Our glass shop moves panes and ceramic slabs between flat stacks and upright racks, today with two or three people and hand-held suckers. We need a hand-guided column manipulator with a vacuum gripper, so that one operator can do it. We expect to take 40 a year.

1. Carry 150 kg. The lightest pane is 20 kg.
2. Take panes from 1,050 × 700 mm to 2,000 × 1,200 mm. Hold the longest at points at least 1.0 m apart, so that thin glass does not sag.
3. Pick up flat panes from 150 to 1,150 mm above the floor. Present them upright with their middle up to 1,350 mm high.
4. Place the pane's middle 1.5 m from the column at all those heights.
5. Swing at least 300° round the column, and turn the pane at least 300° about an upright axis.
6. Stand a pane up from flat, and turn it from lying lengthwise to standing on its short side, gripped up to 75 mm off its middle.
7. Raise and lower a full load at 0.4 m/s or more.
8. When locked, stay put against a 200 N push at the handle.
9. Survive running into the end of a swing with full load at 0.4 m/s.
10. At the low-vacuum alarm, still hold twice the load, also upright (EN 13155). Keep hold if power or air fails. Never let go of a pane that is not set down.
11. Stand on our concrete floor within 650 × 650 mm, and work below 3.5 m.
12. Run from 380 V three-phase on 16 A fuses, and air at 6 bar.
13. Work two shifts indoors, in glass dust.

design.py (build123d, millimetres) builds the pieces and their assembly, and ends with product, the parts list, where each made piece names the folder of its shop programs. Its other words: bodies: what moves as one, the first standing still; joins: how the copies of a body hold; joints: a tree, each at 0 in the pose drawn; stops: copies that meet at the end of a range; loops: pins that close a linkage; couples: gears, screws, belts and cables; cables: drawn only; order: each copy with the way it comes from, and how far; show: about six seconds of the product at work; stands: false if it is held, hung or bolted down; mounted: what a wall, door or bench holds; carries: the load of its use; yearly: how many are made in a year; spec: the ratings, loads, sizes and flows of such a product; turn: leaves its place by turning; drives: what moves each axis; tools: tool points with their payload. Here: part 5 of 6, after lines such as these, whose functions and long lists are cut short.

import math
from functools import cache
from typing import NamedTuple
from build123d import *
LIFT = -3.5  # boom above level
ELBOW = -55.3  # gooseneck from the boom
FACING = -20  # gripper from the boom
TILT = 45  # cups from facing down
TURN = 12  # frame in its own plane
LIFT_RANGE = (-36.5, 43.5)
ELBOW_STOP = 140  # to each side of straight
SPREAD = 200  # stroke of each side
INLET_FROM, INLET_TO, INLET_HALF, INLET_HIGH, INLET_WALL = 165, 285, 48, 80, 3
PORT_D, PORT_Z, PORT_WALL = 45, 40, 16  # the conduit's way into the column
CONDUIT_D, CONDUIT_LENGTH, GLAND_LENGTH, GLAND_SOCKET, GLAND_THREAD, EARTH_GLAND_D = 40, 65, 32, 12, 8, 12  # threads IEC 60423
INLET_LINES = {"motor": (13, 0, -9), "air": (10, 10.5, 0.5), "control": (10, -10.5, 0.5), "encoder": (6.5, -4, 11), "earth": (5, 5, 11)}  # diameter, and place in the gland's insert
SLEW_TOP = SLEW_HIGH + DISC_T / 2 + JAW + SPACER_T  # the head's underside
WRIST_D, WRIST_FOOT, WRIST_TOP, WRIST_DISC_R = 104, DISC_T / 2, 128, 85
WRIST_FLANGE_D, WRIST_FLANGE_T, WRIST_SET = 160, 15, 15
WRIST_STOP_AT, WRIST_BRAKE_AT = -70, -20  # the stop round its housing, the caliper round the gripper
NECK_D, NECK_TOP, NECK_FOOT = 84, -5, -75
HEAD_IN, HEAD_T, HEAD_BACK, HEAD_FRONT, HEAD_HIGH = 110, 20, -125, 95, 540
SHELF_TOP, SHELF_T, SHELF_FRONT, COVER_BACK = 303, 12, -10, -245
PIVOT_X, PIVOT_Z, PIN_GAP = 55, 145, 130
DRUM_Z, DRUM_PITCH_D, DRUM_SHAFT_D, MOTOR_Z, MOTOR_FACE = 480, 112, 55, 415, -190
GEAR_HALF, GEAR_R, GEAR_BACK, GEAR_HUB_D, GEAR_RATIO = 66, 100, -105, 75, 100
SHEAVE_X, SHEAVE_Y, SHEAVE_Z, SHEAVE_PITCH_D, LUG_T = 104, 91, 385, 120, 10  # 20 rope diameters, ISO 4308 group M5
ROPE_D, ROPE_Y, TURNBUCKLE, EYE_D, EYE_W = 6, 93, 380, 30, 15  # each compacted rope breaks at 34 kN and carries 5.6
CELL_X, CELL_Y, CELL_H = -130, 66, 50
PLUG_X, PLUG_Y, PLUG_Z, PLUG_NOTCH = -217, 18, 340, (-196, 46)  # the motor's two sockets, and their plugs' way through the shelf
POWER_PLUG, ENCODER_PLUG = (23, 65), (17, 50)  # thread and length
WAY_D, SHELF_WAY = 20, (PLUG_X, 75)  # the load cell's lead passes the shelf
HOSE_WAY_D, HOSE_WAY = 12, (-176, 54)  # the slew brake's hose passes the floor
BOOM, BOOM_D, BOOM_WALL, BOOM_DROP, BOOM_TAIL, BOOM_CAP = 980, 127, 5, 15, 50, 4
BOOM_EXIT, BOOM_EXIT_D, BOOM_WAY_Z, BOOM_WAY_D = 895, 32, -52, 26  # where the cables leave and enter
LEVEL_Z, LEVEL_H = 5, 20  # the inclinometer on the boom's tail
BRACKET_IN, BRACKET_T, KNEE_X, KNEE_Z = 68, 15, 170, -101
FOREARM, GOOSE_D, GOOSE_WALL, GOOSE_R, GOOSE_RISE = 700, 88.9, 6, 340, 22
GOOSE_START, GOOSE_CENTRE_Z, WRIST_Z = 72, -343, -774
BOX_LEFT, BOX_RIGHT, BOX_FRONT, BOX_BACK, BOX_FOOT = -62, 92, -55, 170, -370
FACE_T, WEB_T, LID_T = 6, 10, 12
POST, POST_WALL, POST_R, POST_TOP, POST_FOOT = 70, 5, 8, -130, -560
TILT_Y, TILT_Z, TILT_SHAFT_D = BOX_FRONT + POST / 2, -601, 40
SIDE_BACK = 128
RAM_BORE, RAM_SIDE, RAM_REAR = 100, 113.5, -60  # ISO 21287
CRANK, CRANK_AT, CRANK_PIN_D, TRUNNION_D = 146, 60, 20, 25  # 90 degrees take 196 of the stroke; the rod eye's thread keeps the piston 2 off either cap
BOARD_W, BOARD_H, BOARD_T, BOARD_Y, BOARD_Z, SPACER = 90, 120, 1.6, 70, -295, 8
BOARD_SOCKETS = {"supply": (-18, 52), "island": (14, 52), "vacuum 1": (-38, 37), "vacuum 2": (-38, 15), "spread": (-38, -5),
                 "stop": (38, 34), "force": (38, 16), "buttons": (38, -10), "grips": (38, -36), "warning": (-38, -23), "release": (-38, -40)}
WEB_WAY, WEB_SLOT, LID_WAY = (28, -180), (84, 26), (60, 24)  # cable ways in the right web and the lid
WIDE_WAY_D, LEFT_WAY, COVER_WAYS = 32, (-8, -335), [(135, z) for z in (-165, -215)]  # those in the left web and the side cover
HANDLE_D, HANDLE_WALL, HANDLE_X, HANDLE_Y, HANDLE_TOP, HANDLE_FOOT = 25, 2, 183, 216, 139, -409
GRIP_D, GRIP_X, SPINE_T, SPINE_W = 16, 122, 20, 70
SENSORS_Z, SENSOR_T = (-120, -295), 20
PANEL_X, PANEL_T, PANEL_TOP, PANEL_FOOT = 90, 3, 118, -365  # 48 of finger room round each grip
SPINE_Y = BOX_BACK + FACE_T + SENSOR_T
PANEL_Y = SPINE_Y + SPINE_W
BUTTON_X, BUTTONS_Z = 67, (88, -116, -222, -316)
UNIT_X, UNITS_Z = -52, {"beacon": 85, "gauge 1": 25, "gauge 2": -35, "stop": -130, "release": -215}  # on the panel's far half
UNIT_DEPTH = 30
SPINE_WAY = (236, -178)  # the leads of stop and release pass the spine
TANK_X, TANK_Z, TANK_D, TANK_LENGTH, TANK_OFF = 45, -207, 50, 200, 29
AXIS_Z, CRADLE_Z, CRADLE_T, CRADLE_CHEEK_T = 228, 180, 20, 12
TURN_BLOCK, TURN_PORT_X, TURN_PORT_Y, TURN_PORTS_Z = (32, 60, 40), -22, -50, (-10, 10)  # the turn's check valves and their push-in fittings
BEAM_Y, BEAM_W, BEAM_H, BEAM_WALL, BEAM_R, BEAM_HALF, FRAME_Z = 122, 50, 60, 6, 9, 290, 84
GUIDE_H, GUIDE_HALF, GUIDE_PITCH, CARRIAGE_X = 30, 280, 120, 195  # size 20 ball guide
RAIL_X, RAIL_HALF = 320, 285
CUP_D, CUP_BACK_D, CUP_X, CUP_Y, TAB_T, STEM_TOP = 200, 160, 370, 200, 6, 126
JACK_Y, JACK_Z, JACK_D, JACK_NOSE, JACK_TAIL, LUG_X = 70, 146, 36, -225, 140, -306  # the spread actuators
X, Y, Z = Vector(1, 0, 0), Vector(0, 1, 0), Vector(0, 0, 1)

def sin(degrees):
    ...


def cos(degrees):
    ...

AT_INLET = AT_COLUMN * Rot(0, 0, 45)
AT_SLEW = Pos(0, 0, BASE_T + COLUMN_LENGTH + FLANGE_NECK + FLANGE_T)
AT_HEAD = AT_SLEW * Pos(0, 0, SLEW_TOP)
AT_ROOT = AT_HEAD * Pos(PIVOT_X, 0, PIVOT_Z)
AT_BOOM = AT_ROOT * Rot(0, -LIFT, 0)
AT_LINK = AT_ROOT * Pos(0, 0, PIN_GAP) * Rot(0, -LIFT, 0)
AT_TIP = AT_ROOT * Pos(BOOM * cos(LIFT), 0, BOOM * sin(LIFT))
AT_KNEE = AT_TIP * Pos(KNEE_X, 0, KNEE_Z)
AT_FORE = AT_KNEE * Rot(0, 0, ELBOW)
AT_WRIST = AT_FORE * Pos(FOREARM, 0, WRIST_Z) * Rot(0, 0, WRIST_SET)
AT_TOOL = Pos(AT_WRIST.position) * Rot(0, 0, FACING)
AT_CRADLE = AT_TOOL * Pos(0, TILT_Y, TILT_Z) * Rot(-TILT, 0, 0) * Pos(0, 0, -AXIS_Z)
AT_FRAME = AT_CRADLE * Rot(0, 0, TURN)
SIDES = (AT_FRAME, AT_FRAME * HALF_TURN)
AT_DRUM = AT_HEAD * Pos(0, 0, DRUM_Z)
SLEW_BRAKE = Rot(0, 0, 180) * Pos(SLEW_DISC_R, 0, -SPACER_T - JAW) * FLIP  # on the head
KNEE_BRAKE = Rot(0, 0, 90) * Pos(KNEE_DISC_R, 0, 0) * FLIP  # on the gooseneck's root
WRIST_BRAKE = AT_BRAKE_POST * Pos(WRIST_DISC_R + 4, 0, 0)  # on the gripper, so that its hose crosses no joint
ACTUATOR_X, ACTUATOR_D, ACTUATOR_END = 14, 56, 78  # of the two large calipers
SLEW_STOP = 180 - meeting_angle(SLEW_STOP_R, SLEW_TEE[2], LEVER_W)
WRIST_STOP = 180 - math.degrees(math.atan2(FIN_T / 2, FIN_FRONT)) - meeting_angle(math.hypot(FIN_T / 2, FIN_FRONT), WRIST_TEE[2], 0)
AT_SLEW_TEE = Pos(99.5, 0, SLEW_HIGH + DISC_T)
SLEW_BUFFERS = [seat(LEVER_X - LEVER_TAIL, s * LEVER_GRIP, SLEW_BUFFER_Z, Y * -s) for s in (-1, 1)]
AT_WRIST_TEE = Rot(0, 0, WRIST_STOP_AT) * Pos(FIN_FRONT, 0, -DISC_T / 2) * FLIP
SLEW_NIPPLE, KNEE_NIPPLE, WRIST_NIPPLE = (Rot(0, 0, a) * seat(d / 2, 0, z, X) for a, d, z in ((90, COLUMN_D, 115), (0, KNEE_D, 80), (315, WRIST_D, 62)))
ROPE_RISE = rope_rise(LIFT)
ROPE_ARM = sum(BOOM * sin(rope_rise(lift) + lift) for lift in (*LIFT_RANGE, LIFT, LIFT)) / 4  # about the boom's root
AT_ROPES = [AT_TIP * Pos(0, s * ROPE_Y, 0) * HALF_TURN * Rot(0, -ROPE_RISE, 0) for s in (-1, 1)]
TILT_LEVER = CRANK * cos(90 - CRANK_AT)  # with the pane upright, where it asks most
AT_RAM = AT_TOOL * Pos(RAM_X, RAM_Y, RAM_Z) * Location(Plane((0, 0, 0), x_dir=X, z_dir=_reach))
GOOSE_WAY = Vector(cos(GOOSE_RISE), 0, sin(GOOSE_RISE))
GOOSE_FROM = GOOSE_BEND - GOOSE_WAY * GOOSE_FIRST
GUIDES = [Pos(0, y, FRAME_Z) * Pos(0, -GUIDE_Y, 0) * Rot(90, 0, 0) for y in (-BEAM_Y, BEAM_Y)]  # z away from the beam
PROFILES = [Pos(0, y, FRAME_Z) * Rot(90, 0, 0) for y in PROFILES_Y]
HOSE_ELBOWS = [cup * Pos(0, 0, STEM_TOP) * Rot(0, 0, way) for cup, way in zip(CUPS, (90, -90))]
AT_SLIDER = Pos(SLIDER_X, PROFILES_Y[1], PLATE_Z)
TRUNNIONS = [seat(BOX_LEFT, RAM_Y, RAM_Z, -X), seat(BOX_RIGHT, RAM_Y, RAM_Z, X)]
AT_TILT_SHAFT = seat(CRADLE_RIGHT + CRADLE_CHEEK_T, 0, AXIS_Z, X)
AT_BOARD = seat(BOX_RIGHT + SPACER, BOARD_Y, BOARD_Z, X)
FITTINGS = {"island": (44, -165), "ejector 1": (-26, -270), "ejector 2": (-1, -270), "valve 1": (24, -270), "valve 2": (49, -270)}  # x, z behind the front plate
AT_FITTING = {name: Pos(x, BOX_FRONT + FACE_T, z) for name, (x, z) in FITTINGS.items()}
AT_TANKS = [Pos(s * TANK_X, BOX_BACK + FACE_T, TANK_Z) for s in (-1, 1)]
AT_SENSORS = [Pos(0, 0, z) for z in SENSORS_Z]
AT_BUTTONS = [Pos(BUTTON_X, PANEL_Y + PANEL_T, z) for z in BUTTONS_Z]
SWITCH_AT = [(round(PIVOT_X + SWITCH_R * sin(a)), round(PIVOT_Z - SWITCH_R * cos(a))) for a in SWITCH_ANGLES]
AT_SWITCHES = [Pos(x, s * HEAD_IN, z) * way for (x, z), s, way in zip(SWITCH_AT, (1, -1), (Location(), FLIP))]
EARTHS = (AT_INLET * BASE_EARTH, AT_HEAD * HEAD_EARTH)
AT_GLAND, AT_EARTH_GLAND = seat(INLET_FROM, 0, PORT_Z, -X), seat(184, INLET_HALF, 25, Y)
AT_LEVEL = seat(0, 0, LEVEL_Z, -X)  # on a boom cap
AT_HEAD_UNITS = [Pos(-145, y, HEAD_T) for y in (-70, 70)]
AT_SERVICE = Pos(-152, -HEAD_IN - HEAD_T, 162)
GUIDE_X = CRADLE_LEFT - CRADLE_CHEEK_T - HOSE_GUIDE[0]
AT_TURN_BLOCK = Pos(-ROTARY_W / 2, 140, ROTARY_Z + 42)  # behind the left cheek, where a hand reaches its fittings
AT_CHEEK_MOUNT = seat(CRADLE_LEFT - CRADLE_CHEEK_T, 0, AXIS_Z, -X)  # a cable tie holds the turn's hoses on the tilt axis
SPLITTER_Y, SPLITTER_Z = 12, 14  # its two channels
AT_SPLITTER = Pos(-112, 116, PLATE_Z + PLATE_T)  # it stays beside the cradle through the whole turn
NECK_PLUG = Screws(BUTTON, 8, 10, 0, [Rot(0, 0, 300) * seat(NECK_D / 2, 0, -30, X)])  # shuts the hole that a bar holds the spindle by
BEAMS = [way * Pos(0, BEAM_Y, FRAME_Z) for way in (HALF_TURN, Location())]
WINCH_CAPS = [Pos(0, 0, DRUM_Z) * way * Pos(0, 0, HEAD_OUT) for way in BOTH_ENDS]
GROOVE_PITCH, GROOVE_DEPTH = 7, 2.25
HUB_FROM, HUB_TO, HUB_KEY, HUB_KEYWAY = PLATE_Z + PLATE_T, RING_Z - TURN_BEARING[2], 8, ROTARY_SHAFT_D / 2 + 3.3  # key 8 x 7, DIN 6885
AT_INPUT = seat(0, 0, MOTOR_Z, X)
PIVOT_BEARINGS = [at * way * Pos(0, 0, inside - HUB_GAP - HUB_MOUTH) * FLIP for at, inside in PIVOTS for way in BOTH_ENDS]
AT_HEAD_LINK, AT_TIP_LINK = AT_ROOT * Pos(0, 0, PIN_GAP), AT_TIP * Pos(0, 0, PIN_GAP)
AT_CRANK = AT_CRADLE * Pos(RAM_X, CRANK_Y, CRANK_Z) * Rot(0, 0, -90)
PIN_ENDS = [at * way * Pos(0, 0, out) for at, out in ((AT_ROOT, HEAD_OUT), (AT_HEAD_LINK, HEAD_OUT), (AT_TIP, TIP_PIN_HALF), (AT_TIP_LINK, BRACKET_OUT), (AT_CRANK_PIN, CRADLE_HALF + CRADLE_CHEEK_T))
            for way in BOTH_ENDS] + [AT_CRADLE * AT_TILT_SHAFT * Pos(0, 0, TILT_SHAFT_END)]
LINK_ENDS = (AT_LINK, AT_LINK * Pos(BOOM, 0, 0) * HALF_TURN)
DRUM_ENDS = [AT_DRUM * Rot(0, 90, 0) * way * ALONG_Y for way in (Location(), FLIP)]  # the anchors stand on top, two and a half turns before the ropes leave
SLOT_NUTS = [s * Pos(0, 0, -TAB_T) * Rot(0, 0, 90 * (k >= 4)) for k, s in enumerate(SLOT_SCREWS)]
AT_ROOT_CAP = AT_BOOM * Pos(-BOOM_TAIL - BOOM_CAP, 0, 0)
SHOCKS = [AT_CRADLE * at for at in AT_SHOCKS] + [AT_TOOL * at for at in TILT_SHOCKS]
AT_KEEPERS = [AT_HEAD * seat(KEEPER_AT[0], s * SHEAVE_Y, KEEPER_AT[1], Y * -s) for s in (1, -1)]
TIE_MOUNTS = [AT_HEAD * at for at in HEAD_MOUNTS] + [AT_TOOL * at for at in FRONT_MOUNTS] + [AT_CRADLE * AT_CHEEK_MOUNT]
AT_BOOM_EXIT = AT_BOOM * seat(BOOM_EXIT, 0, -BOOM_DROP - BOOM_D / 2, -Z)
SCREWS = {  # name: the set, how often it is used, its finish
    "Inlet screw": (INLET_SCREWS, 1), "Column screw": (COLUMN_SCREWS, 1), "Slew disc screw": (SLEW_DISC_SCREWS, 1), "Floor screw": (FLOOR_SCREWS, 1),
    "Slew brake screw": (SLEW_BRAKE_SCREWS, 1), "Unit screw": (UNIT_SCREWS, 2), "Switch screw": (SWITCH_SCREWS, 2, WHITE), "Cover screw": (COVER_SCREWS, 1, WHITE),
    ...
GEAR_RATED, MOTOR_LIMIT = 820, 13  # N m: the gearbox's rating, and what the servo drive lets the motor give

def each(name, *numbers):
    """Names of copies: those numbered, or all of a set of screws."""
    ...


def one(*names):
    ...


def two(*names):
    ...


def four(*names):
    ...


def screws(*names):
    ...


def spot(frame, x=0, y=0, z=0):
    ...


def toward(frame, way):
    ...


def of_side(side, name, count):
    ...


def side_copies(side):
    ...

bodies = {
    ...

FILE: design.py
    "boom": one("Boom tube", "Root hub", "Tip hub", "Exit grommet", "Inclinometer") + two("Limit flag", "Boom cap", "Boom grommet") + four("Pivot race") + screws("Inclinometer screw"),
    "link": one("Link tube", "Link plug", "Link nut", "Rod end", "Left hand plug", "Left hand nut", "Left hand rod end"),
    "elbow bracket": one("Elbow housing", "Elbow seal", "Elbow disc", "Elbow cap", "Tip pin", "Elbow link pin", "Stop block", "Tip spacer", "Left hand rod end ball")
    + two("Elbow plate", "Elbow boss", "Elbow race", "Rope sleeve") + ["Grease nipple-2"]
    + each("Pivot cone", 3, 4) + each("Pivot washer", 3, 4) + each("Pin cap", 5, 6, 7, 8) + each("Pin screw", 5, 6, 7, 8) + screws("Elbow disc screw", "Elbow cap screw", "Stop screw"),
    "near rope end": ["Turnbuckle-1"],
    "far rope end": ["Turnbuckle-2"],
    "gooseneck": one("Gooseneck", "Elbow spindle", "Elbow locknut", "Elbow tab washer", "Root plate", "Root wall", "Root grommet", "Root belly", "Gooseneck flange", "Stop collar", "Elbow stop pin", "Elbow buffer", "Buffer ring",
                     "Swivel housing", "Swivel seal", "Swivel disc", "Swivel stop")
    + two("Elbow cone", "Root cheek", "Swivel race") + ["Brake caliper-2", "Grease nipple-3"] + screws("Root screw", "Brake screw", "Flange screw", "Swivel disc screw", "Swivel stop screw"),
    "gripper": one("Swivel spindle", "Swivel locknut", "Swivel tab washer", "Housing lid", "Front plate", "Left web", "Right web", "Post", "Post foot", "Valve island", "Brake post", "Brake plate", "Swivel caliper",
                   "Stop fin", "Buffer nut", "Gripper board", "Side cover", "Back plate", "Handle spine", "Control panel", "Stop button", "Release button", "Warning beacon", "Web grommet", "Left grommet", "Spine grommet")
    + two("Handle insert", "Swivel cone", "Tilt bush", "Vacuum valve", "Vacuum tank", "Ejector", "Vacuum gauge", "Trunnion pin", "Cross tube", "Side tube", "Grip bar", "Sensing grip", "Rubber grip",
          "Force sensor", "Stop lug", "Swivel buffer", "Cover grommet")
    + one("Back shock mount", "Side shock mount") + each("Shock absorber", 3, 4) + each("Shock adaptor", 3, 4) + each("Shock nut", 3, 4)
    + four("Board spacer", "Handle elbow", "Button box") + ["Plate grommet-2"] + each("Tie mount", 3, 4, 5, 6) + each("Button nut", 1, 2, 3, 4, 5)
    + screws("Neck screw", "Fitting screw", "Trunnion screw", "Board screw", "Side screw", "Back screw", "Sensor screw", "Spine screw", "Handle screw", "Panel screw", "Button screw",
             "Neck plug", "Small plug", "Swivel brake screw", "Buffer screw", "Mount screw", "Tank screw"),
    "tilt cylinder": one("Tilt cylinder", "Yoke top") + two("Yoke cheek", "Trunnion bush") + screws("Yoke screw"),
    "tilt rod": one("Tilt rod"),
    "cradle": one("Cradle plate", "Left cradle cheek", "Right cradle cheek", "Tilt shaft", "Crank pin", "Crank sleeve", "Long crank sleeve", "Rotary cylinder", "Turn outer ring", "Hose guide", "Guide grommet",
                  "Tilt lug", "Turn valve block")
    + two("Shock absorber", "Shock adaptor", "Shock nut") + ["Tie mount-7"] + each("Pin cap", 9, 10, 11) + each("Pin screw", 9, 10, 11)
    + screws("Shaft screw", "Rotary screw", "Ring screw", "Block screw", "Cheek screw"),
    "cup frame": one("Centre plate", "Turn hub", "Turn inner ring", "Rotary shaft", "Vacuum splitter") + two("Beam", "Spread actuator", "Slot slider", "Turn lug") + four("Guide rail", "Beam dowel")
    + screws("Hub screw", "Beam screw", "Guide screw", "Foot screw", "Splitter screw", "Slider screw"),
    "left cups": side_copies(0),
    "right cups": side_copies(1),
}


def joined(how, *groups):
    """Each group is one copy and the copies that are joined to it."""
    return [[other, first, how] for first, *others in groups for other in others]


joins = [
    *joined("weld",  # MAG, made before anything is painted or fitted: fillets of throat 4 to 6, and butt welds through the walls of column and link
            one("Base plate", "Column tube") + each("Gusset", 1, 2, 3, 4), one("Column tube", "Column flange") + each("Gusset", 1, 2, 3, 4),
            one("Near head plate", "Head floor", "Head shelf") + ["Head boss-2"], one("Far head plate", "Head floor", "Head shelf", "Head boss"),
            one("Boom tube", "Root hub", "Tip hub") + two("Boom cap"), one("Root hub") + two("Limit flag"), one("Head floor") + two("Buffer lug"), one("Link tube", "Link plug", "Left hand plug"),
            one("Elbow housing") + two("Elbow plate"), one("Elbow plate", "Elbow boss"), ["Elbow plate-2", "Elbow boss-2"],
            *[[cheek, *one("Root plate", "Root wall", "Root belly", "Gooseneck")] for cheek in two("Root cheek")], one("Gooseneck", "Root wall", "Gooseneck flange"), one("Root plate", "Stop collar"),
            one("Housing lid", "Left web", "Right web"), one("Front plate", "Housing lid", "Left web", "Right web"), one("Post", "Right web", "Post foot", "Back shock mount", "Side shock mount"),
            one("Housing lid", "Brake post") + two("Stop lug"), one("Brake post", "Brake plate"), one("Right cradle cheek", "Tilt lug"),
            one("Cradle plate", "Left cradle cheek", "Right cradle cheek"), one("Left cradle cheek", "Hose guide"), one("Yoke top") + two("Yoke cheek"), one("Centre plate") + two("Turn lug")),
    *joined("press",
            *[one(f"{name} housing", f"{name} seal") + two(f"{name} race") for name in ("Slew", "Elbow", "Swivel")],
            ["Slew spindle-1", "Slew cone-2"], one("Elbow spindle", "Elbow cone"), one("Swivel spindle", "Swivel cone"),
            one("Slew stop pin", "Head floor"), one("Elbow stop pin", "Root plate", "Stop collar"), one("Elbow stop pin", "Elbow buffer"), one("Elbow buffer", "Buffer ring"),
            one("Root hub") + two("Pivot race"), one("Tip hub") + each("Pivot race", 3, 4), one("Drum shaft") + two("Winch inner ring"), one("Post foot") + two("Tilt bush"),
            one("Far head plate", "Winch outer ring"), ["Near head plate-1", "Winch outer ring-2"], *[[f"Yoke cheek-{k}", f"Trunnion bush-{k}"] for k in (1, 2)], one("Centre plate") + four("Beam dowel"),
            *[[f"Grip bar-{k}", f"Sensing grip-{k}"] for k in (1, 2)], ["Cross tube-2", *two("Rubber grip")]),
    *joined("glue",  # handrail adhesive in the sockets
            ["Cross tube-1", *each("Handle elbow", 1, 3)], ["Cross tube-2", *each("Handle elbow", 2, 4)], ["Side tube-1", *each("Handle elbow", 1, 2)], ["Side tube-2", *each("Handle elbow", 3, 4)],
            *[[tube, *two("Grip bar")] for tube in two("Cross tube")]),
]

WORLD = Location()


def hinge(name, on, moves, frame, axis, **more):
    return {"name": name, "type": "hinge", "on": on, "moves": moves, "at": spot(frame), "axis": toward(frame, axis), **more}


def slide(name, on, moves, frame, axis, **more):
    return {**hinge(name, on, moves, frame, axis, **more), "type": "slide"}


def from_pose(ends, now):
    return [round(end - now, 2) for end in ends]


SWIVEL = FACING - 90 - ELBOW - WRIST_SET - WRIST_STOP_AT  # from the middle of its range
SLEW_RANGE, ELBOW_RANGE, SWIVEL_RANGE = from_pose((-SLEW_STOP, SLEW_STOP), 0), from_pose((-ELBOW_STOP, ELBOW_STOP), ELBOW), from_pose((-WRIST_STOP, WRIST_STOP), SWIVEL)
TILT_RANGE, TURN_RANGE = from_pose((0, 90), TILT), from_pose((0, 90), TURN)
joints = [
    hinge("slew", "column", "head", AT_HEAD, Z, range=SLEW_RANGE, holds_by=["Brake caliper-1", "Slew disc-1"]),
    hinge("lift", "head", "boom", AT_ROOT, -Y, range=from_pose(LIFT_RANGE, LIFT)),
    hinge("link", "head", "link", AT_HEAD_LINK, -Y),
    hinge("boom tip", "boom", "elbow bracket", AT_TIP, -Y),
    hinge("drums", "head", "drums", AT_DRUM, Y),
    hinge("rotor", "head", "rotor", AT_HEAD * AT_INPUT, Z),
    hinge("near rope end", "elbow bracket", "near rope end", AT_TIP * Pos(0, -ROPE_Y, 0), -Y),
    hinge("far rope end", "elbow bracket", "far rope end", AT_TIP * Pos(0, ROPE_Y, 0), -Y),
    hinge("elbow", "elbow bracket", "gooseneck", AT_KNEE, Z, range=ELBOW_RANGE, holds_by=["Brake caliper-2", "Elbow disc-1"]),
    hinge("swivel", "gooseneck", "gripper", AT_TOOL, Z, range=SWIVEL_RANGE, holds_by=["Swivel caliper-1", "Swivel disc-1"]),
    hinge("tilt", "gripper", "cradle", AT_TOOL * Pos(BOX_RIGHT + POST / 2, TILT_Y, TILT_Z), -X, range=TILT_RANGE),
    hinge("trunnion", "gripper", "tilt cylinder", AT_RAM, X),
    slide("tilt stroke", "tilt cylinder", "tilt rod", AT_RAM, Z),
    hinge("turn", "cradle", "cup frame", AT_FRAME * Pos(0, 0, HUB_TO), Z, range=TURN_RANGE),
    *[slide(f"{name} spread", "cup frame", f"{name} cups", side * Pos(CARRIAGE_X, 0, FRAME_Z), -X, range=[0, SPREAD]) for name, side in zip(("left", "right"), SIDES)],
]
stops = [
    *[{"joint": "slew", "at": end, "between": one("Stop lever", "Slew stop")} for end in SLEW_RANGE],
    *[{"joint": "elbow", "at": end, "between": one("Buffer ring", "Stop block")} for end in ELBOW_RANGE],
    *[{"joint": "swivel", "at": end, "between": one("Stop fin", "Swivel stop")} for end in SWIVEL_RANGE],
    *[{"joint": "tilt", "at": end, "between": [striker, f"Shock adaptor-{k}"]} for k, striker, end in zip((3, 4), one("Tilt lug", "Right cradle cheek"), TILT_RANGE)],
    *[{"joint": "turn", "at": end, "between": [f"Turn lug-{k}", f"Shock adaptor-{k}"]} for k, end in enumerate(TURN_RANGE, 1)],
    *[{"joint": f"{name} spread", "at": end, "between": [f"Spread rod-{k}", f"Spread actuator-{k}"]} for k, name in ((1, "left"), (2, "right")) for end in (0, SPREAD)],
]
loops = [
    {"between": ["link", "elbow bracket"], "at": spot(AT_TIP_LINK), "axis": [0, 1, 0]},
    {"between": ["tilt rod", "cradle"], "at": spot(AT_CRANK), "axis": toward(AT_TOOL, X)},
]
ROPE_RATIO = ROPE_ARM / (DRUM_PITCH_D / 2)
couples = [
    {"follows": "drums", "drive": "lift", "ratio": round(ROPE_RATIO, 2), "cable": True},  # the ropes wind onto the drums
    {"follows": "rotor", "drive": "drums", "ratio": GEAR_RATIO, "between": one("Gearbox input", "Gearbox output"), "unit": True},
    *[{"follows": f"{name} rope end", "drive": "lift", "ratio": 1, "cable": True} for name in ("near", "far")],
]

# The motor gives 9.5 N m at 3000 rpm; gearbox and ropes pass on 90%. Full load asks 7 N m of it and 630 of the gearbox. Held to 13 N m, it puts 1170 on the gearbox and 10.5 kN on each rope.
# The cylinders work at 6 bar; seals and lined bushes take 10% of the tilt. The turn moves a full upright pane that is gripped up to 75 mm off its middle (110 N m).
# Both end on 130 J shock absorbers, which take the pane's swing and the cylinder's push: 56 J in the turn, up to 80 J in the tilt. The turn's lugs meet them 8 degrees askew; their adaptors allow 25.
# Tilt and turn are held by pilot check valves, and the spread by self-locking screws
LIFT_GAIN = GEAR_RATIO * ROPE_RATIO
TILT_FORCE = 0.9 * 0.6 * math.pi * RAM_BORE**2 / 4
drives = [
    {"joint": "lift", "by": one("Lift motor", "Motor rotor"), "rated": round(GEAR_RATED * ROPE_RATIO, -1), "peak": round(MOTOR_LIMIT * LIFT_GAIN * 0.9, -1), "speed": round(3000 * 6 / LIFT_GAIN), "brake": True},
    {"joint": "tilt", "by": one("Tilt cylinder", "Tilt rod"), "rated": round(TILT_FORCE * TILT_LEVER / 1000), "peak": round(TILT_FORCE * CRANK / 1000), "speed": 20, "brake": True},
    {"joint": "turn", "by": one("Rotary cylinder", "Rotary shaft"), "rated": 140, "peak": 140, "speed": 30, "brake": True},
    *[{"joint": f"{name} spread", "by": [f"Spread actuator-{k}", f"Spread rod-{k}"], "rated": 300, "peak": 300, "speed": 15, "brake": True} for k, name in ((1, "left"), (2, "right"))],
]


def put(copies, frame=None, way=None, travel=None):
    step = {"put": copies.split(", ") if isinstance(copies, str) else copies}
    return {**step, "from": toward(frame, way), "travel": travel} if frame else step


def group(name, *steps):
    return {"group": name, "steps": list(steps)}


def screw_in(name, *frames, first=1):
    """Steps that drive a set of screws, one step for each direction."""
    given, ways = SCREWS[name][0], {}
    for number, place in enumerate(given.on(*frames).seats, first):
        ways.setdefault(tuple(round(v, 4) + 0.0 for v in toward(place, Z)), []).append(f"{name}-{number}")
    return [{"put": copies, "from": list(way), "travel": given.length + 2} for way, copies in ways.items()]


def screw_round(name, frame):
    """Screws round a tube: each is brought in from the side, then driven."""
    given = SCREWS[name][0]
    return [{"put": [f"{name}-{number}"], "path": [toward(frame * place, Z * (given.length + 2)), toward(frame, Vector(place.position.X, place.position.Y))]}
            for number, place in enumerate(given.seats, 1)]


def singly(*steps):
    return [{**step, "put": [copy]} for step in steps for copy in step["put"]]


def cap_pins(*numbers):
    return [step for n in numbers for step in (put(f"Pin cap-{n}", PIN_ENDS[n - 1], Z, 12), *screw_in("Pin screw", PIN_ENDS[n - 1], first=n))]


def fit_swivel(name, way, *then):
    """From one end go the first bearing, the seal and the spindle; the second bearing slides on from the other, and the nut sets both."""
    first, second = (2, 1) if way == Z else (1, 2)
    return [put(f"{name} race-{first}, {name} cone-{first}", WORLD, way, 80), put(f"{name} seal-1", WORLD, way, 20), *then, put(f"{name} spindle-1", WORLD, way, 240),
            put(f"{name} race-{second}, {name} cone-{second}", WORLD, -way, 80), put(f"{name} tab washer-1", WORLD, -way, 40), put(f"{name} locknut-1", WORLD, -way, 40)]


def fit_shock(k, *first):
    """An absorber with its adaptor on, screwed in until the adaptor's nose ends the move."""
    at = SHOCKS[k - 1]
    return [group(f"absorber {k}", put(f"Shock absorber-{k}"), put(f"Shock adaptor-{k}", at, -Z, 15), *first), put(f"@absorber {k}", at, -Z, 75)]


def build_sheave(k, way):
    """A sheave between its lug and its guard, onto its end of the axle."""
    return [group(f"sheave {k}", put(f"Sheave lug-{k}"), put(f"Sheave-{k}, Rope keeper-{k}", WORLD, -way, 20), put(f"Sheave guard-{k}", WORLD, -way, 20), *screw_in("Keeper screw", AT_KEEPERS[k - 1], first=k)),
            put(f"@sheave {k}", WORLD, way, 45)]


def build_beam(beam):
    """A beam with both guides, and the profile on each carriage."""
    steps = [put(f"Beam-{beam + 1}")]
    for side, k in ((0, beam), (1, 1 - beam)):
        n, guide, profile = 2 * side + k + 1, SIDES[side] * GUIDES[k], SIDES[side] * PROFILES[k]
        steps += [put(f"Guide rail-{n}", guide, Z, 30), *screw_in("Guide screw", guide, first=5 * n - 4), put(f"Carriage-{n}", guide, X, 140),
                  group(f"profile {n}", put(f"Slide profile-{n}"), put(each("Sleeve nut", 2 * n - 1, 2 * n), profile, X, 120), put(f"Carriage sleeve-{n}", profile, X, 120), *screw_in("Sleeve screw", profile, first=2 * n - 1)),
                  put(f"@profile {n}", profile, Z, 30), *screw_in("Carriage screw", profile, first=4 * n - 3)]
    return [group(f"beam {beam + 1}", *steps), put(f"@beam {beam + 1}", AT_FRAME, -Z, 40), put(each("Beam dowel", 2 * beam + 1, 2 * beam + 2), AT_FRAME, Z, 20),
            *singly(*screw_in("Beam screw", AT_FRAME * BEAMS[beam], first=5 * beam + 1))]


def build_side(side):
    """Slider, end rail, cups and rod lug of one side."""
    at, n, nuts = SIDES[side], side + 1, of_side(side, "Slot nut", len(SLOT_NUTS))
    bolts, cups = of_side(side, "Slot screw", len(SLOT_NUTS)), (2 * side + 1, 2 * side + 2)
    steps = [put(f"Slot slider-{n}", at, -X, 135), *screw_in("Slider screw", at * AT_SLIDER, first=4 * side + 1), put([nuts[1], nuts[3]], at, -X, 110),
             group(f"end rail {n}", put(f"End rail-{n}"), put([nuts[k] for k in (0, 2, 4, 5, 6, 7, 8, 9)], at, -Y, 560)), put(f"@end rail {n}", at, -X, 30),
             put(of_side(side, "Rail washer", 2), at, -X, 10), *screw_in("Rail screw", at, first=2 * side + 1),
             put(each("Corner bracket", *cups), at, -Z, 60), *[{"put": [bolts[k]], "path": [toward(at, (-Y if k % 2 else X) * 17), toward(at, (X if k % 2 else -Y) * 33), toward(at, -Z * 80)]} for k in range(4)],
             put(each("Cup plate", *cups), at, Z, 20), put(bolts[4:8], at, Z, 18)]
    for c in cups:
        steps += [group(f"plunger {c}", put(f"Cup plunger-{c}"), put(f"Plunger nut-{2 * c - 1}", at, Z, 40)), put(f"@plunger {c}", at, -Z, 40)]
    return steps + [put(each("Plunger nut", *[2 * c for c in cups]), at, Z, 25), put(each("Hose elbow", *cups), at, Z, 12), *[put(f"Cup back-{c}, Suction cup-{c}", at, -Z, 20) for c in cups],
                    put(f"Rod nut-{2 * n}", at, -X, 25), put(f"Rod lug-{n}", at, -X, 70), put(f"Rod nut-{2 * n - 1}", at, -X, 12), put(bolts[8:], at, Z, 18)]


order = [
    put("Base plate-1"), put("Column tube-1", WORLD, Z, 50), *[put(f"Gusset-{k + 1}", Rot(0, 0, 90 * k), X + Z, 50) for k in range(4)], put("Column flange-1", WORLD, Z, 50),
    put("Column grommet-1", AT_INLET, X, 20), put("Earth lug-1", WORLD, Z, 10), *screw_in("Earth screw", EARTHS[0]),
    group("inlet", put("Inlet box-1"), put("Inlet gland-1", AT_INLET, -X, 12), put("Inlet conduit-1", AT_INLET, -X, 15), put("Earth gland-1", AT_INLET, Y, 12)),
    put("@inlet", AT_INLET, X, 40), *screw_in("Inlet screw", AT_INLET), put("Inlet lid-1", AT_INLET, -Y, 4), *screw_in("Lid screw", AT_INLET),
    group("slew unit", put("Slew housing-1"),
          *fit_swivel("Slew", Z, put("Slew disc-1", WORLD, Z, 20), *screw_in("Slew disc screw", AT_SLEW), put("Slew stop-1", WORLD, Z, 20), *screw_in("Slew stop screw", AT_SLEW * AT_SLEW_TEE)),
          put("Grease nipple-1", SLEW_NIPPLE, Z, 10)),
    put("@slew unit", WORLD, Z, 50), *screw_round("Column screw", AT_SLEW),
    group("head", put("Head floor-1"), group("near side", put("Near head plate-1"), put("Head boss-2", WORLD, Y, 20)), put("@near side", WORLD, -Y, 30),
          group("far side", put("Far head plate-1"), put("Head boss-1", WORLD, -Y, 20)), put("@far side", WORLD, Y, 30), put("Head shelf-1", WORLD, -X, 80),
          put(two("Buffer lug"), WORLD, -Z, 10), put("Slew stop pin-1", WORLD, -Z, 40),
          *[{"put": [f"Slew buffer-{k}"], "path": [toward(at, Z * 10), toward(WORLD, -Z * 40)]} for k, at in enumerate(SLEW_BUFFERS, 1)],
          put("Stop lever-1", WORLD, -Z, 40), put("Floor grommet-1", WORLD, Z, 25), put("Earth lug-2", WORLD, Z, 10), *screw_in("Earth screw", EARTHS[1], first=2)),
    put("@head", WORLD, Z, 50), *screw_in("Floor screw", AT_HEAD), put(two("Lift buffer"), WORLD, -Z, 15), put(each("Lift buffer", 3, 4), WORLD, Z, 15),
    *[{"put": [copy], "path": [toward(WORLD, -X * 17), toward(WORLD, -Z * 80)]} for copy in one("Brake spacer", "Brake caliper")], *screw_in("Slew brake screw", AT_HEAD * SLEW_BRAKE),
    put("Head terminals-1, Air unit-1", WORLD, -X, 130), *screw_in("Unit screw", *[AT_HEAD * at for at in AT_HEAD_UNITS]),
    put("Limit switch-1", WORLD, -Y, 20), put(["Limit switch-2", *two("Tie mount")], WORLD, Y, 20), *screw_in("Switch screw", *[AT_HEAD * at for at in AT_SWITCHES]), *screw_in("Tie screw", *TIE_MOUNTS[:2]),
    put("Load cell-1, Plate grommet-1", WORLD, Z, 20),
    group("gearmotor", put(one("Gearbox case", "Gearbox input", "Gearbox output")), put(one("Lift motor", "Motor rotor"), WORLD, -X, 70), *screw_in("Motor screw", AT_HEAD),
          put("Rope drum-1", WORLD, -Y, 10), put("Far rope drum-1", WORLD, Y, 10)),
    put("@gearmotor", WORLD, Z, 220), *screw_in("Cell screw", AT_HEAD), group("drum shaft", put("Drum shaft-1"), put("Drum key-1", DRUM_ENDS[0], X, 15)), put("@drum shaft", WORLD, -Y, 270),
    *[put(copies, at, Z, 30) for k, at in enumerate(DRUM_ENDS, 1) for copies in (f"Drum washer-{k}", f"Winch inner ring-{k}, Winch outer ring-{k}")],  # the shaft's other end is backed as each bearing is pressed
    *[put(copies, at, Z, 30) for k, at in enumerate(DRUM_ENDS, 1) for copies in (f"Winch ring-{k}", f"Winch cap-{k}")],
    *screw_in("Winch cap screw", *[AT_HEAD * at for at in WINCH_CAPS]), put("Motor plug-1, Encoder plug-1", WORLD, -Z, 60),
    group("rear cover", put("Rear cover-1"), put("Service socket-1", WORLD, -Y, 10), *screw_in("Socket screw", AT_HEAD * AT_SERVICE)), put("@rear cover", WORLD, -X, 130), *screw_in("Cover screw", AT_HEAD),
    group("sheaves", put("Sheave axle-1"), *build_sheave(1, Y), *build_sheave(2, -Y)), put("@sheaves", WORLD, X, 70), *screw_in("Lug screw", AT_HEAD),
    group("boom", put("Boom tube-1"), put("Root hub-1, Tip hub-1", WORLD, Y, 200), put("Boom cap-1", AT_BOOM, -X, 20), put("Boom cap-2", AT_BOOM, X, 20),
          put("Limit flag-1", WORLD, Y, 45), put("Limit flag-2", WORLD, -Y, 45), put("Boom grommet-1", AT_BOOM, -X, 10), put("Boom grommet-2", AT_BOOM, X, 10), put("Exit grommet-1", AT_BOOM_EXIT, Z, 20),
          put("Inclinometer-1", AT_BOOM, -X, 10), *screw_in("Inclinometer screw", AT_ROOT_CAP * AT_LEVEL), put("Root spacer-1, Tip spacer-1", WORLD, Y, 200),
          *[put(copies, at, -Z, 25) for k, at in enumerate(PIVOT_BEARINGS, 1) for copies in (f"Pivot race-{k}, Pivot cone-{k}", f"Pivot washer-{k}")]),
    put("@boom", WORLD, X, 260), put("Root pin-1", WORLD, -Y, 270), *cap_pins(1, 2),
    group("link", put("Link tube-1"), *[put(plug, at, -X, 40) for plug, at in zip(one("Link plug", "Left hand plug"), LINK_ENDS)],
          *[step for end, nut, at in zip(("Rod end", "Left hand rod end"), one("Link nut", "Left hand nut"), LINK_ENDS)
            for step in (group(end.lower(), put(one(end, f"{end} ball")), put(nut, at, X, 60)), put(f"@{end.lower()}", at, -X, 50))]),
    put("@link", AT_LINK, X, 150), put("Head link pin-1", WORLD, -Y, 270), *cap_pins(3, 4),
    group("elbow", put("Elbow housing-1"), *[step for k, way in ((1, Y), (2, -Y)) for step in (group(f"elbow side {k}", put(f"Elbow plate-{k}"), put(f"Elbow boss-{k}", WORLD, -way, 20)), put(f"@elbow side {k}", WORLD, way, 30))],
          *fit_swivel("Elbow", -Z, put("Elbow disc-1", WORLD, -Z, 20), *screw_in("Elbow disc screw", AT_KNEE), put("Stop block-1", WORLD, -Z, 20), *screw_in("Stop screw", AT_KNEE)),
          put("Elbow cap-1", WORLD, Z, 20), *screw_in("Elbow cap screw", AT_KNEE), put("Grease nipple-2", KNEE_NIPPLE, Z, 10)),
    put("@elbow", WORLD, X, 150), put("Tip pin-1", WORLD, -Y, 210), put("Elbow link pin-1", WORLD, -Y, 180),
    put("Rope sleeve-1", WORLD, Y, 30), put("Rope sleeve-2", WORLD, -Y, 30), put("Turnbuckle-1", WORLD, -Y, 30), put("Turnbuckle-2", WORLD, Y, 30), *cap_pins(5, 6, 7, 8),
    group("gooseneck", put("Gooseneck-1"), put("Gooseneck flange-1", WORLD, -Z, 30), put("Root wall-1", AT_FORE, -GOOSE_WAY, 20), put("Root cheek-1", AT_FORE, Y, 20), put("Root cheek-2", AT_FORE, -Y, 20),
          put("Root belly-1", WORLD, -Z, 60), put("Root plate-1", WORLD, Z, 40), put("Stop collar-1", WORLD, -Z, 10),
          put("Root grommet-1", AT_FORE, -GOOSE_WAY, 15), put("Elbow stop pin-1", WORLD, Z, 55), put("Elbow buffer-1", WORLD, Z, 30), put("Buffer ring-1", WORLD, Z, 30)),
    put("@gooseneck", WORLD, -Z, 100), *screw_in("Root screw", AT_FORE), put("Brake caliper-2", AT_FORE, Y, 80), *screw_in("Brake screw", AT_FORE * KNEE_BRAKE),
    group("tool swivel", put("Swivel housing-1"), put("Grease nipple-3", AT_WRIST * WRIST_NIPPLE, Z, 10),
          *fit_swivel("Swivel", -Z, group("swivel disc", put("Swivel disc-1"), put("Swivel stop-1", WORLD, -Z, 15), *screw_in("Swivel stop screw", AT_WRIST * AT_WRIST_TEE)),
                      put("@swivel disc", WORLD, -Z, 20), *screw_in("Swivel disc screw", AT_WRIST)),
          put("Neck plug-1", AT_TOOL * NECK_PLUG.seats[0], Z, 12), *screw_in("Small plug", AT_TOOL)),
    put("@tool swivel", WORLD, -Z, 40), *screw_round("Flange screw", AT_WRIST),
    group("housing", put("Housing lid-1"), put("Left web-1", AT_TOOL, -X, 20), put("Right web-1", AT_TOOL, X, 20), put("Front plate-1", AT_TOOL, -Y, 20), put("Post-1", AT_TOOL, X, 20),
          put("Post foot-1", WORLD, -Z, 20), put(["Brake post-1", *two("Stop lug")], WORLD, Z, 20), put("Brake plate-1", WORLD, Z, 20), put("Tilt bush-1", AT_TOOL, -X, 30), put("Tilt bush-2", AT_TOOL, X, 30),
          put("Back shock mount-1", AT_TOOL, Y, 20), put("Side shock mount-1", AT_TOOL, -X, 20), *fit_shock(4), put("Shock nut-4", SHOCKS[3], Z, 50), *fit_shock(3, put("Shock nut-3", SHOCKS[2], Z, 75)),
          put("Plate grommet-2", WORLD, Z, 20), put("Web grommet-1", AT_TOOL, X, 15), put("Left grommet-1", AT_TOOL, -X, 15),
          put("Stop fin-1", WORLD, Z, 20), put(two("Swivel buffer"), WORLD, Z, 65), *screw_in("Buffer screw", AT_TOOL), put("Buffer nut-1", AT_TOOL, X, 25)),
    put("@housing", WORLD, -Z, 60), *screw_in("Neck screw", AT_TOOL), put("Swivel caliper-1", AT_TOOL * WRIST_BRAKE, X, 60), *screw_in("Swivel brake screw", AT_TOOL * WRIST_BRAKE),
    put(one("Valve island") + two("Ejector", "Vacuum valve") + each("Tie mount", 3, 4, 5, 6), AT_TOOL, Y, 230), *screw_in("Fitting screw", *[AT_TOOL * at for at in AT_FITTING.values()]),
    *screw_in("Mount screw", *TIE_MOUNTS[2:6]),
    group("cup frame",
          group("cradle", put("Cradle plate-1"), put("Left cradle cheek-1", AT_CRADLE, Z, 20), put("Right cradle cheek-1", AT_CRADLE, X, 20), put("Hose guide-1", AT_CRADLE, -X, 20),
                put("Tilt lug-1", AT_CRADLE, X, 20), put("Tie mount-7, Guide grommet-1", AT_CRADLE, -X, 15), *screw_in("Cheek screw", TIE_MOUNTS[6]), put("Tilt shaft-1", AT_CRADLE, X, 20), *screw_in("Shaft screw", AT_CRADLE * AT_TILT_SHAFT),
                *[step for k in (1, 2) for step in fit_shock(k, put(f"Shock nut-{k}", SHOCKS[k - 1], Z, 35))],
                put(one("Rotary cylinder", "Rotary shaft"), AT_CRADLE, Z, 160), *screw_in("Rotary screw", AT_CRADLE), put("Turn valve block-1", AT_CRADLE, -X, 40), *screw_in("Block screw", AT_CRADLE * AT_TURN_BLOCK),
                put(one("Turn outer ring", "Turn inner ring"), AT_CRADLE, -Z, 70), *screw_in("Ring screw", AT_CRADLE), put("Turn hub-1", AT_CRADLE, -Z, 60)),
          put("Centre plate-1"), put(["Vacuum splitter-1", *two("Turn lug")], AT_FRAME, Z, 30), *screw_in("Splitter screw", AT_FRAME * AT_SPLITTER),
          *[step for k, at in enumerate(SIDES) for step in (put(f"Spread actuator-{k + 1}, Spread rod-{k + 1}", at, Z, 30), *screw_in("Foot screw", at, first=4 * k + 1))],
          put("@cradle", AT_FRAME, Z, 60), *screw_in("Hub screw", AT_FRAME), *build_beam(0), *build_beam(1), *build_side(0), *build_side(1)),
    put("@cup frame", AT_TOOL, -X, 110), *cap_pins(11),
    group("tilt cylinder", group("yoke", put("Yoke top-1"), put("Yoke cheek-1", AT_RAM, X, 20), put("Yoke cheek-2", AT_RAM, -X, 20),
                                 put("Trunnion bush-1", AT_RAM, X, 12), put("Trunnion bush-2", AT_RAM, -X, 12)), put("@yoke"),
          put(one("Tilt cylinder", "Tilt rod"), AT_RAM, Z, 100), *screw_in("Yoke screw", AT_RAM)),
    put("@tilt cylinder", AT_TOOL, Y, 200), put("Trunnion pin-1", AT_TOOL, -X, 30), put("Trunnion pin-2", AT_TOOL, X, 30), *screw_in("Trunnion screw", *[AT_TOOL * at for at in TRUNNIONS]),
    put("Crank sleeve-1, Long crank sleeve-1", AT_TOOL, Y, 80), put("Crank pin-1", AT_TOOL, X, 150), *cap_pins(9, 10),

    put(each("Board spacer", 1, 2, 3, 4), AT_TOOL, X, 10), put("Gripper board-1", AT_TOOL, X, 70), *screw_in("Board screw", AT_TOOL * AT_BOARD),
    put("Side cover-1", AT_TOOL, X, 80), *screw_in("Side screw", AT_TOOL), put(two("Cover grommet"), AT_TOOL, Y, 10),
    group("back", put("Back plate-1"), put(two("Force sensor"), AT_TOOL, Y, 20), *screw_in("Sensor screw", *[AT_TOOL * at for at in AT_SENSORS])), put("@back", AT_TOOL, Y, 30), *screw_in("Back screw", AT_TOOL),
    put(two("Vacuum tank"), AT_TOOL, Y, 20), *screw_in("Tank screw", *[AT_TOOL * at for at in AT_TANKS]),
    group("handle", put("Cross tube-2"), put("Handle insert-2", AT_TOOL, X, 200), put("Rubber grip-1", AT_TOOL, -X, 160), put("Rubber grip-2", AT_TOOL, X, 160), put("Handle spine-1", WORLD, Z, 20), put(two("Grip bar"), WORLD, Z, 30),
          put(two("Sensing grip"), WORLD, Z, 540), group("top tube", put("Cross tube-1"), put("Handle insert-1", AT_TOOL, X, 200)), put("@top tube", WORLD, Z, 30), *screw_in("Handle screw", AT_TOOL),
          *[step for k, way in ((1, -X), (2, X)) for step in (group(f"handle side {k}", put(f"Side tube-{k}"), put(f"Handle elbow-{2 * k - 1}", WORLD, Z, 25), put(f"Handle elbow-{2 * k}", WORLD, -Z, 25)),
                                                             put(f"@handle side {k}", AT_TOOL, way, 25))]),
    put("@handle", AT_TOOL, Y, 40), put("Spine grommet-1", AT_TOOL, X, 25), *screw_in("Spine screw", *[AT_TOOL * at for at in AT_SENSORS]),
    group("panel", put("Control panel-1"), put(each("Button box", 1, 2, 3, 4), AT_TOOL, Y, 10), *screw_in("Button screw", *[AT_TOOL * at for at in AT_BUTTONS]),
          put(one("Stop button", "Release button", "Warning beacon") + two("Vacuum gauge"), AT_TOOL, Y, 50), put(each("Button nut", 1, 2, 3, 4, 5), AT_TOOL, -Y, 50)),
    put("@panel", AT_TOOL, Y, 60), *screw_in("Panel screw", AT_TOOL),
]

FRAMES = {"column": AT_INLET, "head": AT_HEAD, "drums": AT_HEAD, "boom": AT_BOOM, "elbow bracket": AT_TIP, "near rope end": AT_ROPES[0], "far rope end": AT_ROPES[1], "gooseneck": AT_FORE,
          "gripper": AT_TOOL, "tilt cylinder": AT_RAM, "cradle": AT_CRADLE, "cup frame": AT_FRAME, "left cups": SIDES[0], "right cups": SIDES[1]}
LEAD, HOSE, GREY, EARTH = "black rubber", "#1d48c4 plastic", "grey plastic", "#8fb51c plastic"


def via(body, *points, frame=None):
    """Points of a cable on one body, each as x, y, z and its way there."""
    frame = frame or FRAMES[body]
    return [[body, spot(frame, x, y, z), toward(frame, Vector(way).normalized())] for x, y, z, way in points]


def cable(d, finish, *stretches):
    return {"d": d, "finish": finish, "through": [point for stretch in stretches for point in stretch]}


def backward(stretch):
    return [[body, at, [-v for v in way]] for body, at, way in reversed(stretch)]


def rope(name, y):
    """From the drum over the sheave into its turnbuckle, which hands the pull on to the boom's tip; its dead turns are left off"""
    r, sheave = DRUM_PITCH_D / 2, SHEAVE_PITCH_D / 2
    fall, quarter = (cos(ROPE_RISE), 0, -sin(ROPE_RISE)), math.copysign(GROOVE_PITCH / 4, y)
    return cable(ROPE_D, "dark grey steel", via("drums", (0, y - 2 * quarter, DRUM_Z + r, -X)),
                 via("head", (-r, y - quarter, DRUM_Z, -Z), (0, y, DRUM_Z - r, X), (SHEAVE_X, y, SHEAVE_Z + sheave, X), (SHEAVE_X + sheave * sin(ROPE_RISE), y, SHEAVE_Z + sheave * cos(ROPE_RISE), fall)),
                 via(name, (TURNBUCKLE, 0, 0, -X)), via("boom", (TURNBUCKLE - 10, 0, 0, -X), frame=FRAMES[name]))


def up_column(line, x, y):
    """From the inlet box through gland and conduit, and up the hollow slew spindle; the length of the column takes the twist."""
    _, across, up = INLET_LINES[line]
    z = PORT_Z + up
    return (via("column", (INLET_TO - INLET_WALL, across, z, -X), (INLET_FROM, across, z, -X), (80, across, z, -X), (2 * up, 2 * across, z + 90, Z))
            + via("head", (x, y, -SLEW_TOP - 20, Z), (x, y, 6, Z)))


def along_gooseneck(y):
    arc = [(FOREARM - GOOSE_R + GOOSE_R * cos(a), y, GOOSE_CENTRE_Z + GOOSE_R * sin(a), (sin(a), 0, -cos(a))) for a in (90 + GOOSE_RISE, 75, 38, 0)]
    return via("gooseneck", (GOOSE_FROM.X, y, GOOSE_FROM.Z, GOOSE_WAY), *arc)


def through_swivel(x, y):
    return via("gripper", (x, y, WRIST_TOP + 12, -Z), (x, y, NECK_FOOT - LID_T, -Z))


def along_arm(y):
    """Through the boom, in a loop under the elbow, and down the gooseneck into the gripper's housing."""
    return (via("boom", (-BOOM_TAIL - 2, y, BOOM_WAY_Z, X), (0, y, BOOM_WAY_Z - 4, X), (BOOM_TAIL, y, BOOM_WAY_Z - 4, X), (BOOM_EXIT - 90, y, -20, X), (BOOM_EXIT, y, -BOOM_DROP - BOOM_D / 2 + 2, (0.7, 0, -1)))
            + via("elbow bracket", (KNEE_X - 95, y, KNEE_Z - 178, (1, 0, -1.1)), (KNEE_X - 38, y, KNEE_Z - 212, X)) + via("gooseneck", (0, y, -172, Z)) + along_gooseneck(y) + through_swivel(y, -2))


def terminal(x, y):
    return via("head", (x, y, HEAD_T + 70, -Z), frame=AT_HEAD * Pos(*tuple(AT_HEAD_UNITS[0].position)[:2], 0))


def socket(name):
    return via("gripper", (*BOARD_SOCKETS[name], BOARD_T + 7, Z), frame=AT_TOOL * AT_BOARD)


def web_way(y, z):
    """Through the right web's slot into the housing."""
    return via("gripper", (BOX_RIGHT, WEB_WAY[0] + y, WEB_WAY[1] + z, -X))


def through_web(name, y, z):
    """From a socket of the board into the housing."""
    middle = (WEB_WAY[0] + BOARD_Y + BOARD_SOCKETS[name][0]) / 2, (WEB_WAY[1] + z + BOARD_Z + BOARD_SOCKETS[name][1]) / 2
    return socket(name) + via("gripper", (BOX_RIGHT + 40, *middle, Z)) + web_way(y, z)


def in_ring(k, count):
    """Where one of so many lines lies in a wide grommet."""
    return 8.5 * cos(360 * k / count), 8.5 * sin(360 * k / count)


def cover_way(k, x, z):
    """Out of the side cover, and round the back plate's edge."""
    across, up = COVER_WAYS[k]
    return via("gripper", (across + x, SIDE_BACK, up + z, Y), (112 + x, 176 + x / 2, up + z, (-0.8, 1, 0)))


def through_cover(name, k):
    """From a socket of the board out toward the handle."""
    (x, z), (y, level) = in_ring(k, 6), BOARD_SOCKETS[name]
    return socket(name) + via("gripper", (COVER_WAYS[1][0] + 8 + x, 84 - level / 3 + (y - 38) / 3, COVER_WAYS[1][1] - 40 + z, (0, 0.1, 1))) + cover_way(1, x, z)


def port(unit, x, y, z, way):
    return via("gripper", (x, y, z, way), frame=AT_TOOL * AT_FITTING[unit])


def island_port(x, z):
    return port("island", x, 44, z, Y)


def tank_port(k):
    return via("gripper", (0, TANK_OFF, TANK_LENGTH / 2 + 10, -Z), frame=AT_TOOL * AT_TANKS[k])


def to_panel(unit, way):
    """Into the side of a control unit, behind the panel."""
    return via("gripper", (*(Vector(UNIT_X, PANEL_Y - UNIT_DEPTH + 8, UNITS_Z[unit]) - way * 10.5), way))


def through_spine(z):
    return via("gripper", *[(x, SPINE_WAY[0], SPINE_WAY[1] + z, -X) for x in (50, -SPINE_T / 2 - 2)])


def behind_spine(z):
    """Over the housing's back edge."""
    return via("gripper", *[(x, SPINE_Y - 10, z, -X) for x in (SPINE_T / 2, -SPINE_T / 2)])


def to_tilt_axis(k):
    """Out of the left web, and down to the tilt axis in a slack bow; on the axis the tilt changes no length."""
    y, z = in_ring(k, 5)
    return via("gripper", (BOX_LEFT + WEB_T, LEFT_WAY[0] + y, LEFT_WAY[1] + z, -X), (-96 - z, 10 + y, -385, (0, 0.4, -1)), (-94 - z, 22 + 1.3 * y, -470, (0, -0.25, -1)), (-94 - z, TILT_Y + 12 + y, TILT_Z + 45, (0, -0.4, -1)))


def to_turn_block(k):
    """By the tie on the tilt axis, and along the left cheek into a fitting."""
    across = 7 * k - 3.5
    return (to_tilt_axis(k)[:3] + via("gripper", (-86 - across, TILT_Y - 22, TILT_Z + 60, -Z)) + via("cradle", (0, across, 18, X), frame=AT_CRADLE * AT_CHEEK_MOUNT)
            + via("cradle", (TURN_PORT_X, TURN_PORT_Y, TURN_PORTS_Z[1 - k], Y), frame=AT_CRADLE * AT_TURN_BLOCK))


def over_turn(y, z):
    """Through the guide, and out in a free loop that follows the turn."""
    return via("cradle", (GUIDE_X + 2, y, AXIS_Z + z, -X), (-205 + y, 2 + y, AXIS_Z + 25 + 1.5 * z, (-1, 0.7, 0.8)))


def spiral(side, start, end, first, way, turns):
    """Turns about a line of a side, which begin above or below it and leave along way."""
    start, rise = Vector(*start, SPIRAL_Z), (Vector(*end) - Vector(*start)) / (360 * turns)
    points = [(*(start + rise * a + (first * cos(a) + way * sin(a)) * SPIRAL_R), way * cos(a) - first * sin(a) + rise * math.degrees(1) / SPIRAL_R) for a in range(0, round(360 * turns) + 1, 90)]
    return via(("left cups", "right cups")[side], *points)


def coiled(side, cup):
    """A spiral hose. Its first stretch lengthens as the cups spread, its second follows the end rail; both lie low enough to pass under the housing."""
    sign, lane, level, way = 2 * cup - 1, SPIRAL_LANES[cup], (Z, -Z)[side], (-Y, Y)[side]
    first = spiral(side, (JACK_NOSE, lane), (-RAIL_X - 5, lane), level, way, 4 if side == cup else 3.5)
    first[0][0] = "cup frame"
    second = spiral(side, (10 - CUP_X, lane + 35 * sign), (22 - CUP_X, 138 * sign), level if side == cup else -level, -X, 2)
    return first + second + via(first[1][0], (22, 0, 17, -X), frame=SIDES[side] * HOSE_ELBOWS[cup])


def splitter_port(circuit, way):
    """Out of either end of a circuit's channel, or down into its top."""
    return via("cup frame", (20 * way.X, (2 * circuit - 1) * SPLITTER_Y, 25 if way.Z else SPLITTER_Z, way), frame=AT_FRAME * AT_SPLITTER)


SPIRAL_R, SPIRAL_Z, SPIRAL_LANES = 24, 156, (-56, 4)

# Supply, from the cabinet through the inlet box; isolator, 16 A fuses, residual current breaker, drive and braking resistor are in the cabinet:
#   380 V three-phase, 3 kW, 6 A (8.5 A at its limit) from the servo drive: lift motor and its 24 V 1 A brake, cable 4 x 2.5 + 2 x 1 mm2 with its earth; encoder cable 8 x 0.25, screened, to the drive.
#   Earth, 6 mm2, to a screw of its own on the base plate, and past the slew bearings to one on the head.
#   24 V 4 A, fused, cable 18 x 0.5, to the head terminals: load cell (amplifier; it also stops the drive on slack rope) and boom inclinometer (both to the load monitor), two limit switches (drive inputs),
#   slew brake valve 0.1 A (drive output) and service socket. Cable 12 x 0.5 goes on to the gripper board, with RS-485, both stop circuits, and three fused 24 V rails:
#     always on, 0.7 A: the 5 V logic (50 mA), both force sensors, sensing grips, eight buttons (all read through dividers), both vacuum switches, the warning beacon, and both grip coils (0.2 A and a transistor each);
#     through the safety relay, 1.5 A: the island's five coils (42 mA each) and the spread actuators (0.6 A each), switched by seven transistors;
#     through the cabinet's set-down relay and then the release button, 0.4 A: both release coils, each with a transistor of its own.
#   The set-down relay belongs to a load monitor that is apart from the controller. The empty arm puts 2290 to 2800 N on the cell, by the boom's angle; the monitor is taught that curve against the inclinometer,
#   and closes only within 10 kg (110 to 140 N) of it. The least pane is 20 kg.
#   The vacuum valves are bistable. The grip key sets them once the cups are centred, and they stay so; a release sets them to vent, and they stay so, with the tanks shut off, until the next grip.
#   So a pane is let go only when it stands, the operator presses, and the controller agrees; the controller reads that rail back, and bars lifting if it stays on.
#   The stop button's two contacts run through the board to the safety relay, which takes the motor's torque and the second rail off. All brakes close; vacuum and warning stay on.
#   Air at 6 bar, 10 mm hose, to the filter regulator in the head and on to the valve island: three brakes, two cylinders, and two vacuum circuits, each with its own ejector, check valve, tank and gauge.
#   Switch and gauge lie on the cup side of their valve, with no valve between them and the cups: one cup that does not seal brings its circuit down.
#   Below 75 kPa either switch bars lifting and, without the controller, sets off the beacon; only its own valve's contact, at vent, mutes it, and its battery sounds it if the supply fails (EN 13155).
#   At that 75 kPa the four cups hold 9.05 kN, or 4.5 kN along an upright pane: 3.1 times the load. One circuit alone holds it 1.5 times, or 1.3 if it is gripped 75 mm off its middle, while the beacon has it set down.
cables = [
    rope("near rope end", -SHEAVE_Y), rope("far rope end", SHEAVE_Y),
    cable(5, EARTH, via("column", (0, 0, -GLAND_THREAD - 4, Z), (0, 0, 22, Z), frame=AT_INLET * AT_EARTH_GLAND), via("column", (160, 95, 14, (-1, 0, -0.3))), via("column", (20, 0, 3, -X), frame=EARTHS[0])),
    cable(5, EARTH, up_column("earth", -8, 0), via("head", (-40, -28, 40, (-1, -0.5, -0.2))), via("head", (20, 0, 3, -X), frame=EARTHS[1])),
    *[cable(INLET_LINES[line][0], LEAD, up_column(line, -12, 10 * s), via("head", (-75, 14 * s, 62, (-1, 0, 0.5)), (PLUG_X, PLUG_Y * s, 230, Z), (PLUG_X, PLUG_Y * s, PLUG_Z - plug[1], Z)))
      for line, s, plug in (("motor", 1, POWER_PLUG), ("encoder", -1, ENCODER_PLUG))],  # motor with brake, encoder
    cable(10, LEAD, up_column("control", 8, -10), via("head", (-30, -26, 32, (-1, -0.3, 0.2)), (-85, -40, 70, (-0.6, -0.2, 1)), (-122, -58, 128, (-1, -0.5, 0))), terminal(10, 0)),
    cable(10, LEAD, up_column("air", 8, 10), via("head", (-30, 28, 32, (-1, 0.3, 0.2)), (-82, 42, 46, (-1, 0.4, 0.1)), (-123, 56, 50, -X))),
    cable(5, LEAD, via("boom", (0, 0, LEVEL_H + 8, Z), frame=AT_ROOT_CAP * AT_LEVEL), via("head", (-85, -22, 205, (-1, -0.4, 0.4)), (-150, -62, 185, (-0.3, -0.4, -1))), terminal(-10, 0)),  # inclinometer
    cable(5, LEAD, via("head", (CELL_X - 19, CELL_Y, SHELF_TOP + 25, -X), (*SHELF_WAY, SHELF_TOP, -Z), (-200, 45, 190, (0.1, -1, -0.8)), (-190, -35, 140, (0.5, -1, -0.4))), terminal(-10, 10)),  # load cell
    cable(5, LEAD, via("head", (SWITCH_AT[0][0] - 30, 104, 54, -X), (-45, 105, 50, -X), (-108, 92, 60, (-0.4, -1, 0.3)), (-114, 40, 78, -Y), (-120, -22, 112, (-0.3, -1, 0.4))), terminal(10, 20)),  # upper limit
    cable(5, LEAD, via("head", (SWITCH_AT[1][0], -92, SWITCH_AT[1][1] - 22, -Z), (5, -92, PIVOT_Z + 30, -Z), (5, -92, PIVOT_Z - 30, -Z), (-45, -98, 85, -X), (-112, -96, 118, (-1, 0.2, 0.3))), terminal(10, -20)),  # lower limit
    cable(6, LEAD, via("head", (0, 0, 0, Y), frame=AT_HEAD * AT_SERVICE), terminal(-10, -20)),  # service socket
    cable(5, LEAD, via("head", (-150, 32, 55, -Y), (-153, 2, 60, (0, -1, 0.2)), (-155, -32, 112, (0, -1, 0.6))), terminal(-10, 20)),  # slew brake valve
    cable(6, LEAD, via("head", (-159, 38, 58, -X), (*HOSE_WAY, HEAD_T, -Z), (*HOSE_WAY, -36, -Z), (-204, 30, -112, -Z), (-178, 12, -146, (1, -0.5, 0))), via("head", (ACTUATOR_X, 0, ACTUATOR_END, -Z), frame=AT_HEAD * SLEW_BRAKE)),  # slew brake
    cable(9, LEAD, backward(terminal(0, -10)), via("head", (-135, -50, 165, (0.3, 1, 0)), (-105, -10, 150, (1, 0.3, -0.6))), along_arm(-5.2), via("gripper", (28, 26, -150, (1, 0.3, -0.2))), backward(through_web("supply", 0, 21))),
    cable(10, LEAD, via("head", (-145, 70, HEAD_T + 110, Z), (-135, 45, 178, (0.3, -1, 0)), (-105, 10, 150, (1, -0.3, -0.6))), along_arm(5.2), via("gripper", (0, 26, -160, -Z)), backward(island_port(-25, -37.5))),  # air to the gripper
    cable(6, LEAD, through_web("island", 0, 32), backward(island_port(16, 22.5))),
    *[cable(5, LEAD, through_web(f"vacuum {k}", 4 * (2 * k - 3), -22), via("gripper", (FITTINGS[f"valve {k}"][0] + 10, 16 + 5 * k, -224, (-0.8, 0, -1))), port(f"valve {k}", 0, 50, 24, -Y)) for k in (1, 2)],
    cable(5, LEAD, through_cover("stop", 1), via("gripper", (86, 216, -188, (-0.5, 1, 0.5))), through_spine(3), to_panel("stop", Z)),
    cable(4, LEAD, through_cover("release", 0), via("gripper", (94, 218, -198, (-0.5, 1, 0.5))), through_spine(-3), to_panel("release", -Z)),
    cable(5, LEAD, through_cover("warning", 2), via("gripper", (82, 194, -165, (-0.1, 0.1, 1)), (72, 183, -40, (-0.4, 0, 1))), behind_spine(-12), via("gripper", (-26, 222, 20, (0, 0.4, 1))), to_panel("beacon", Z)),
    cable(4, LEAD, through_cover("force", 4), via("gripper", (80, 190, -262, (-0.2, 0, -1)), (52, 188, -338, -X), (18, SPINE_Y - 10, SENSORS_Z[1] - 27, (-1, 0, 0.3)))),
    cable(4, LEAD, via("gripper", *[(0, SPINE_Y - 10, z, Z) for z in (SENSORS_Z[1] + 35, SENSORS_Z[0] - 35)])),  # from sensor to sensor
    cable(6, LEAD, through_cover("buttons", 3), via("gripper", (80, 212, -218, (-0.3, 1, 0)), (BUTTON_X, PANEL_Y + PANEL_T, BUTTONS_Z[2], Y))),
    *[cable(4, GREY, via("gripper", (BUTTON_X, PANEL_Y + 20, BUTTONS_Z[k] - 28, -Z), (BUTTON_X, PANEL_Y + 20, BUTTONS_Z[k + 1] + 28, -Z))) for k in range(3)],  # from box to box
    cable(4, LEAD, through_cover("grips", 5), via("gripper", (GRIP_X - 4, HANDLE_Y - 10, -245, -Z), (GRIP_X - 4, HANDLE_Y - 10, HANDLE_FOOT + 142, -Z))),
    cable(4, LEAD, via("gripper", (GRIP_X - 4, HANDLE_Y - 10, HANDLE_FOOT + 30, (-0.5, -0.5, -1)), (70, HANDLE_Y - 24, HANDLE_FOOT + 16, -X), (-70, HANDLE_Y - 24, HANDLE_FOOT + 16, -X),
                       (4 - GRIP_X, HANDLE_Y - 10, HANDLE_FOOT + 30, (-0.5, 0.5, 1)))),  # from grip to grip
    cable(6, GREY, island_port(-28, -7.5), via("gripper", (8, 20, -140, Z)), backward(along_gooseneck(15) + through_swivel(0, 7.5)), via("gooseneck", (22, 20, -178, -Z), (15, 62, -218, Y), (0, 116, -150, Z)),
          via("gooseneck", (ACTUATOR_X, 0, ACTUATOR_END, -Z), frame=AT_FORE * KNEE_BRAKE)),  # elbow brake
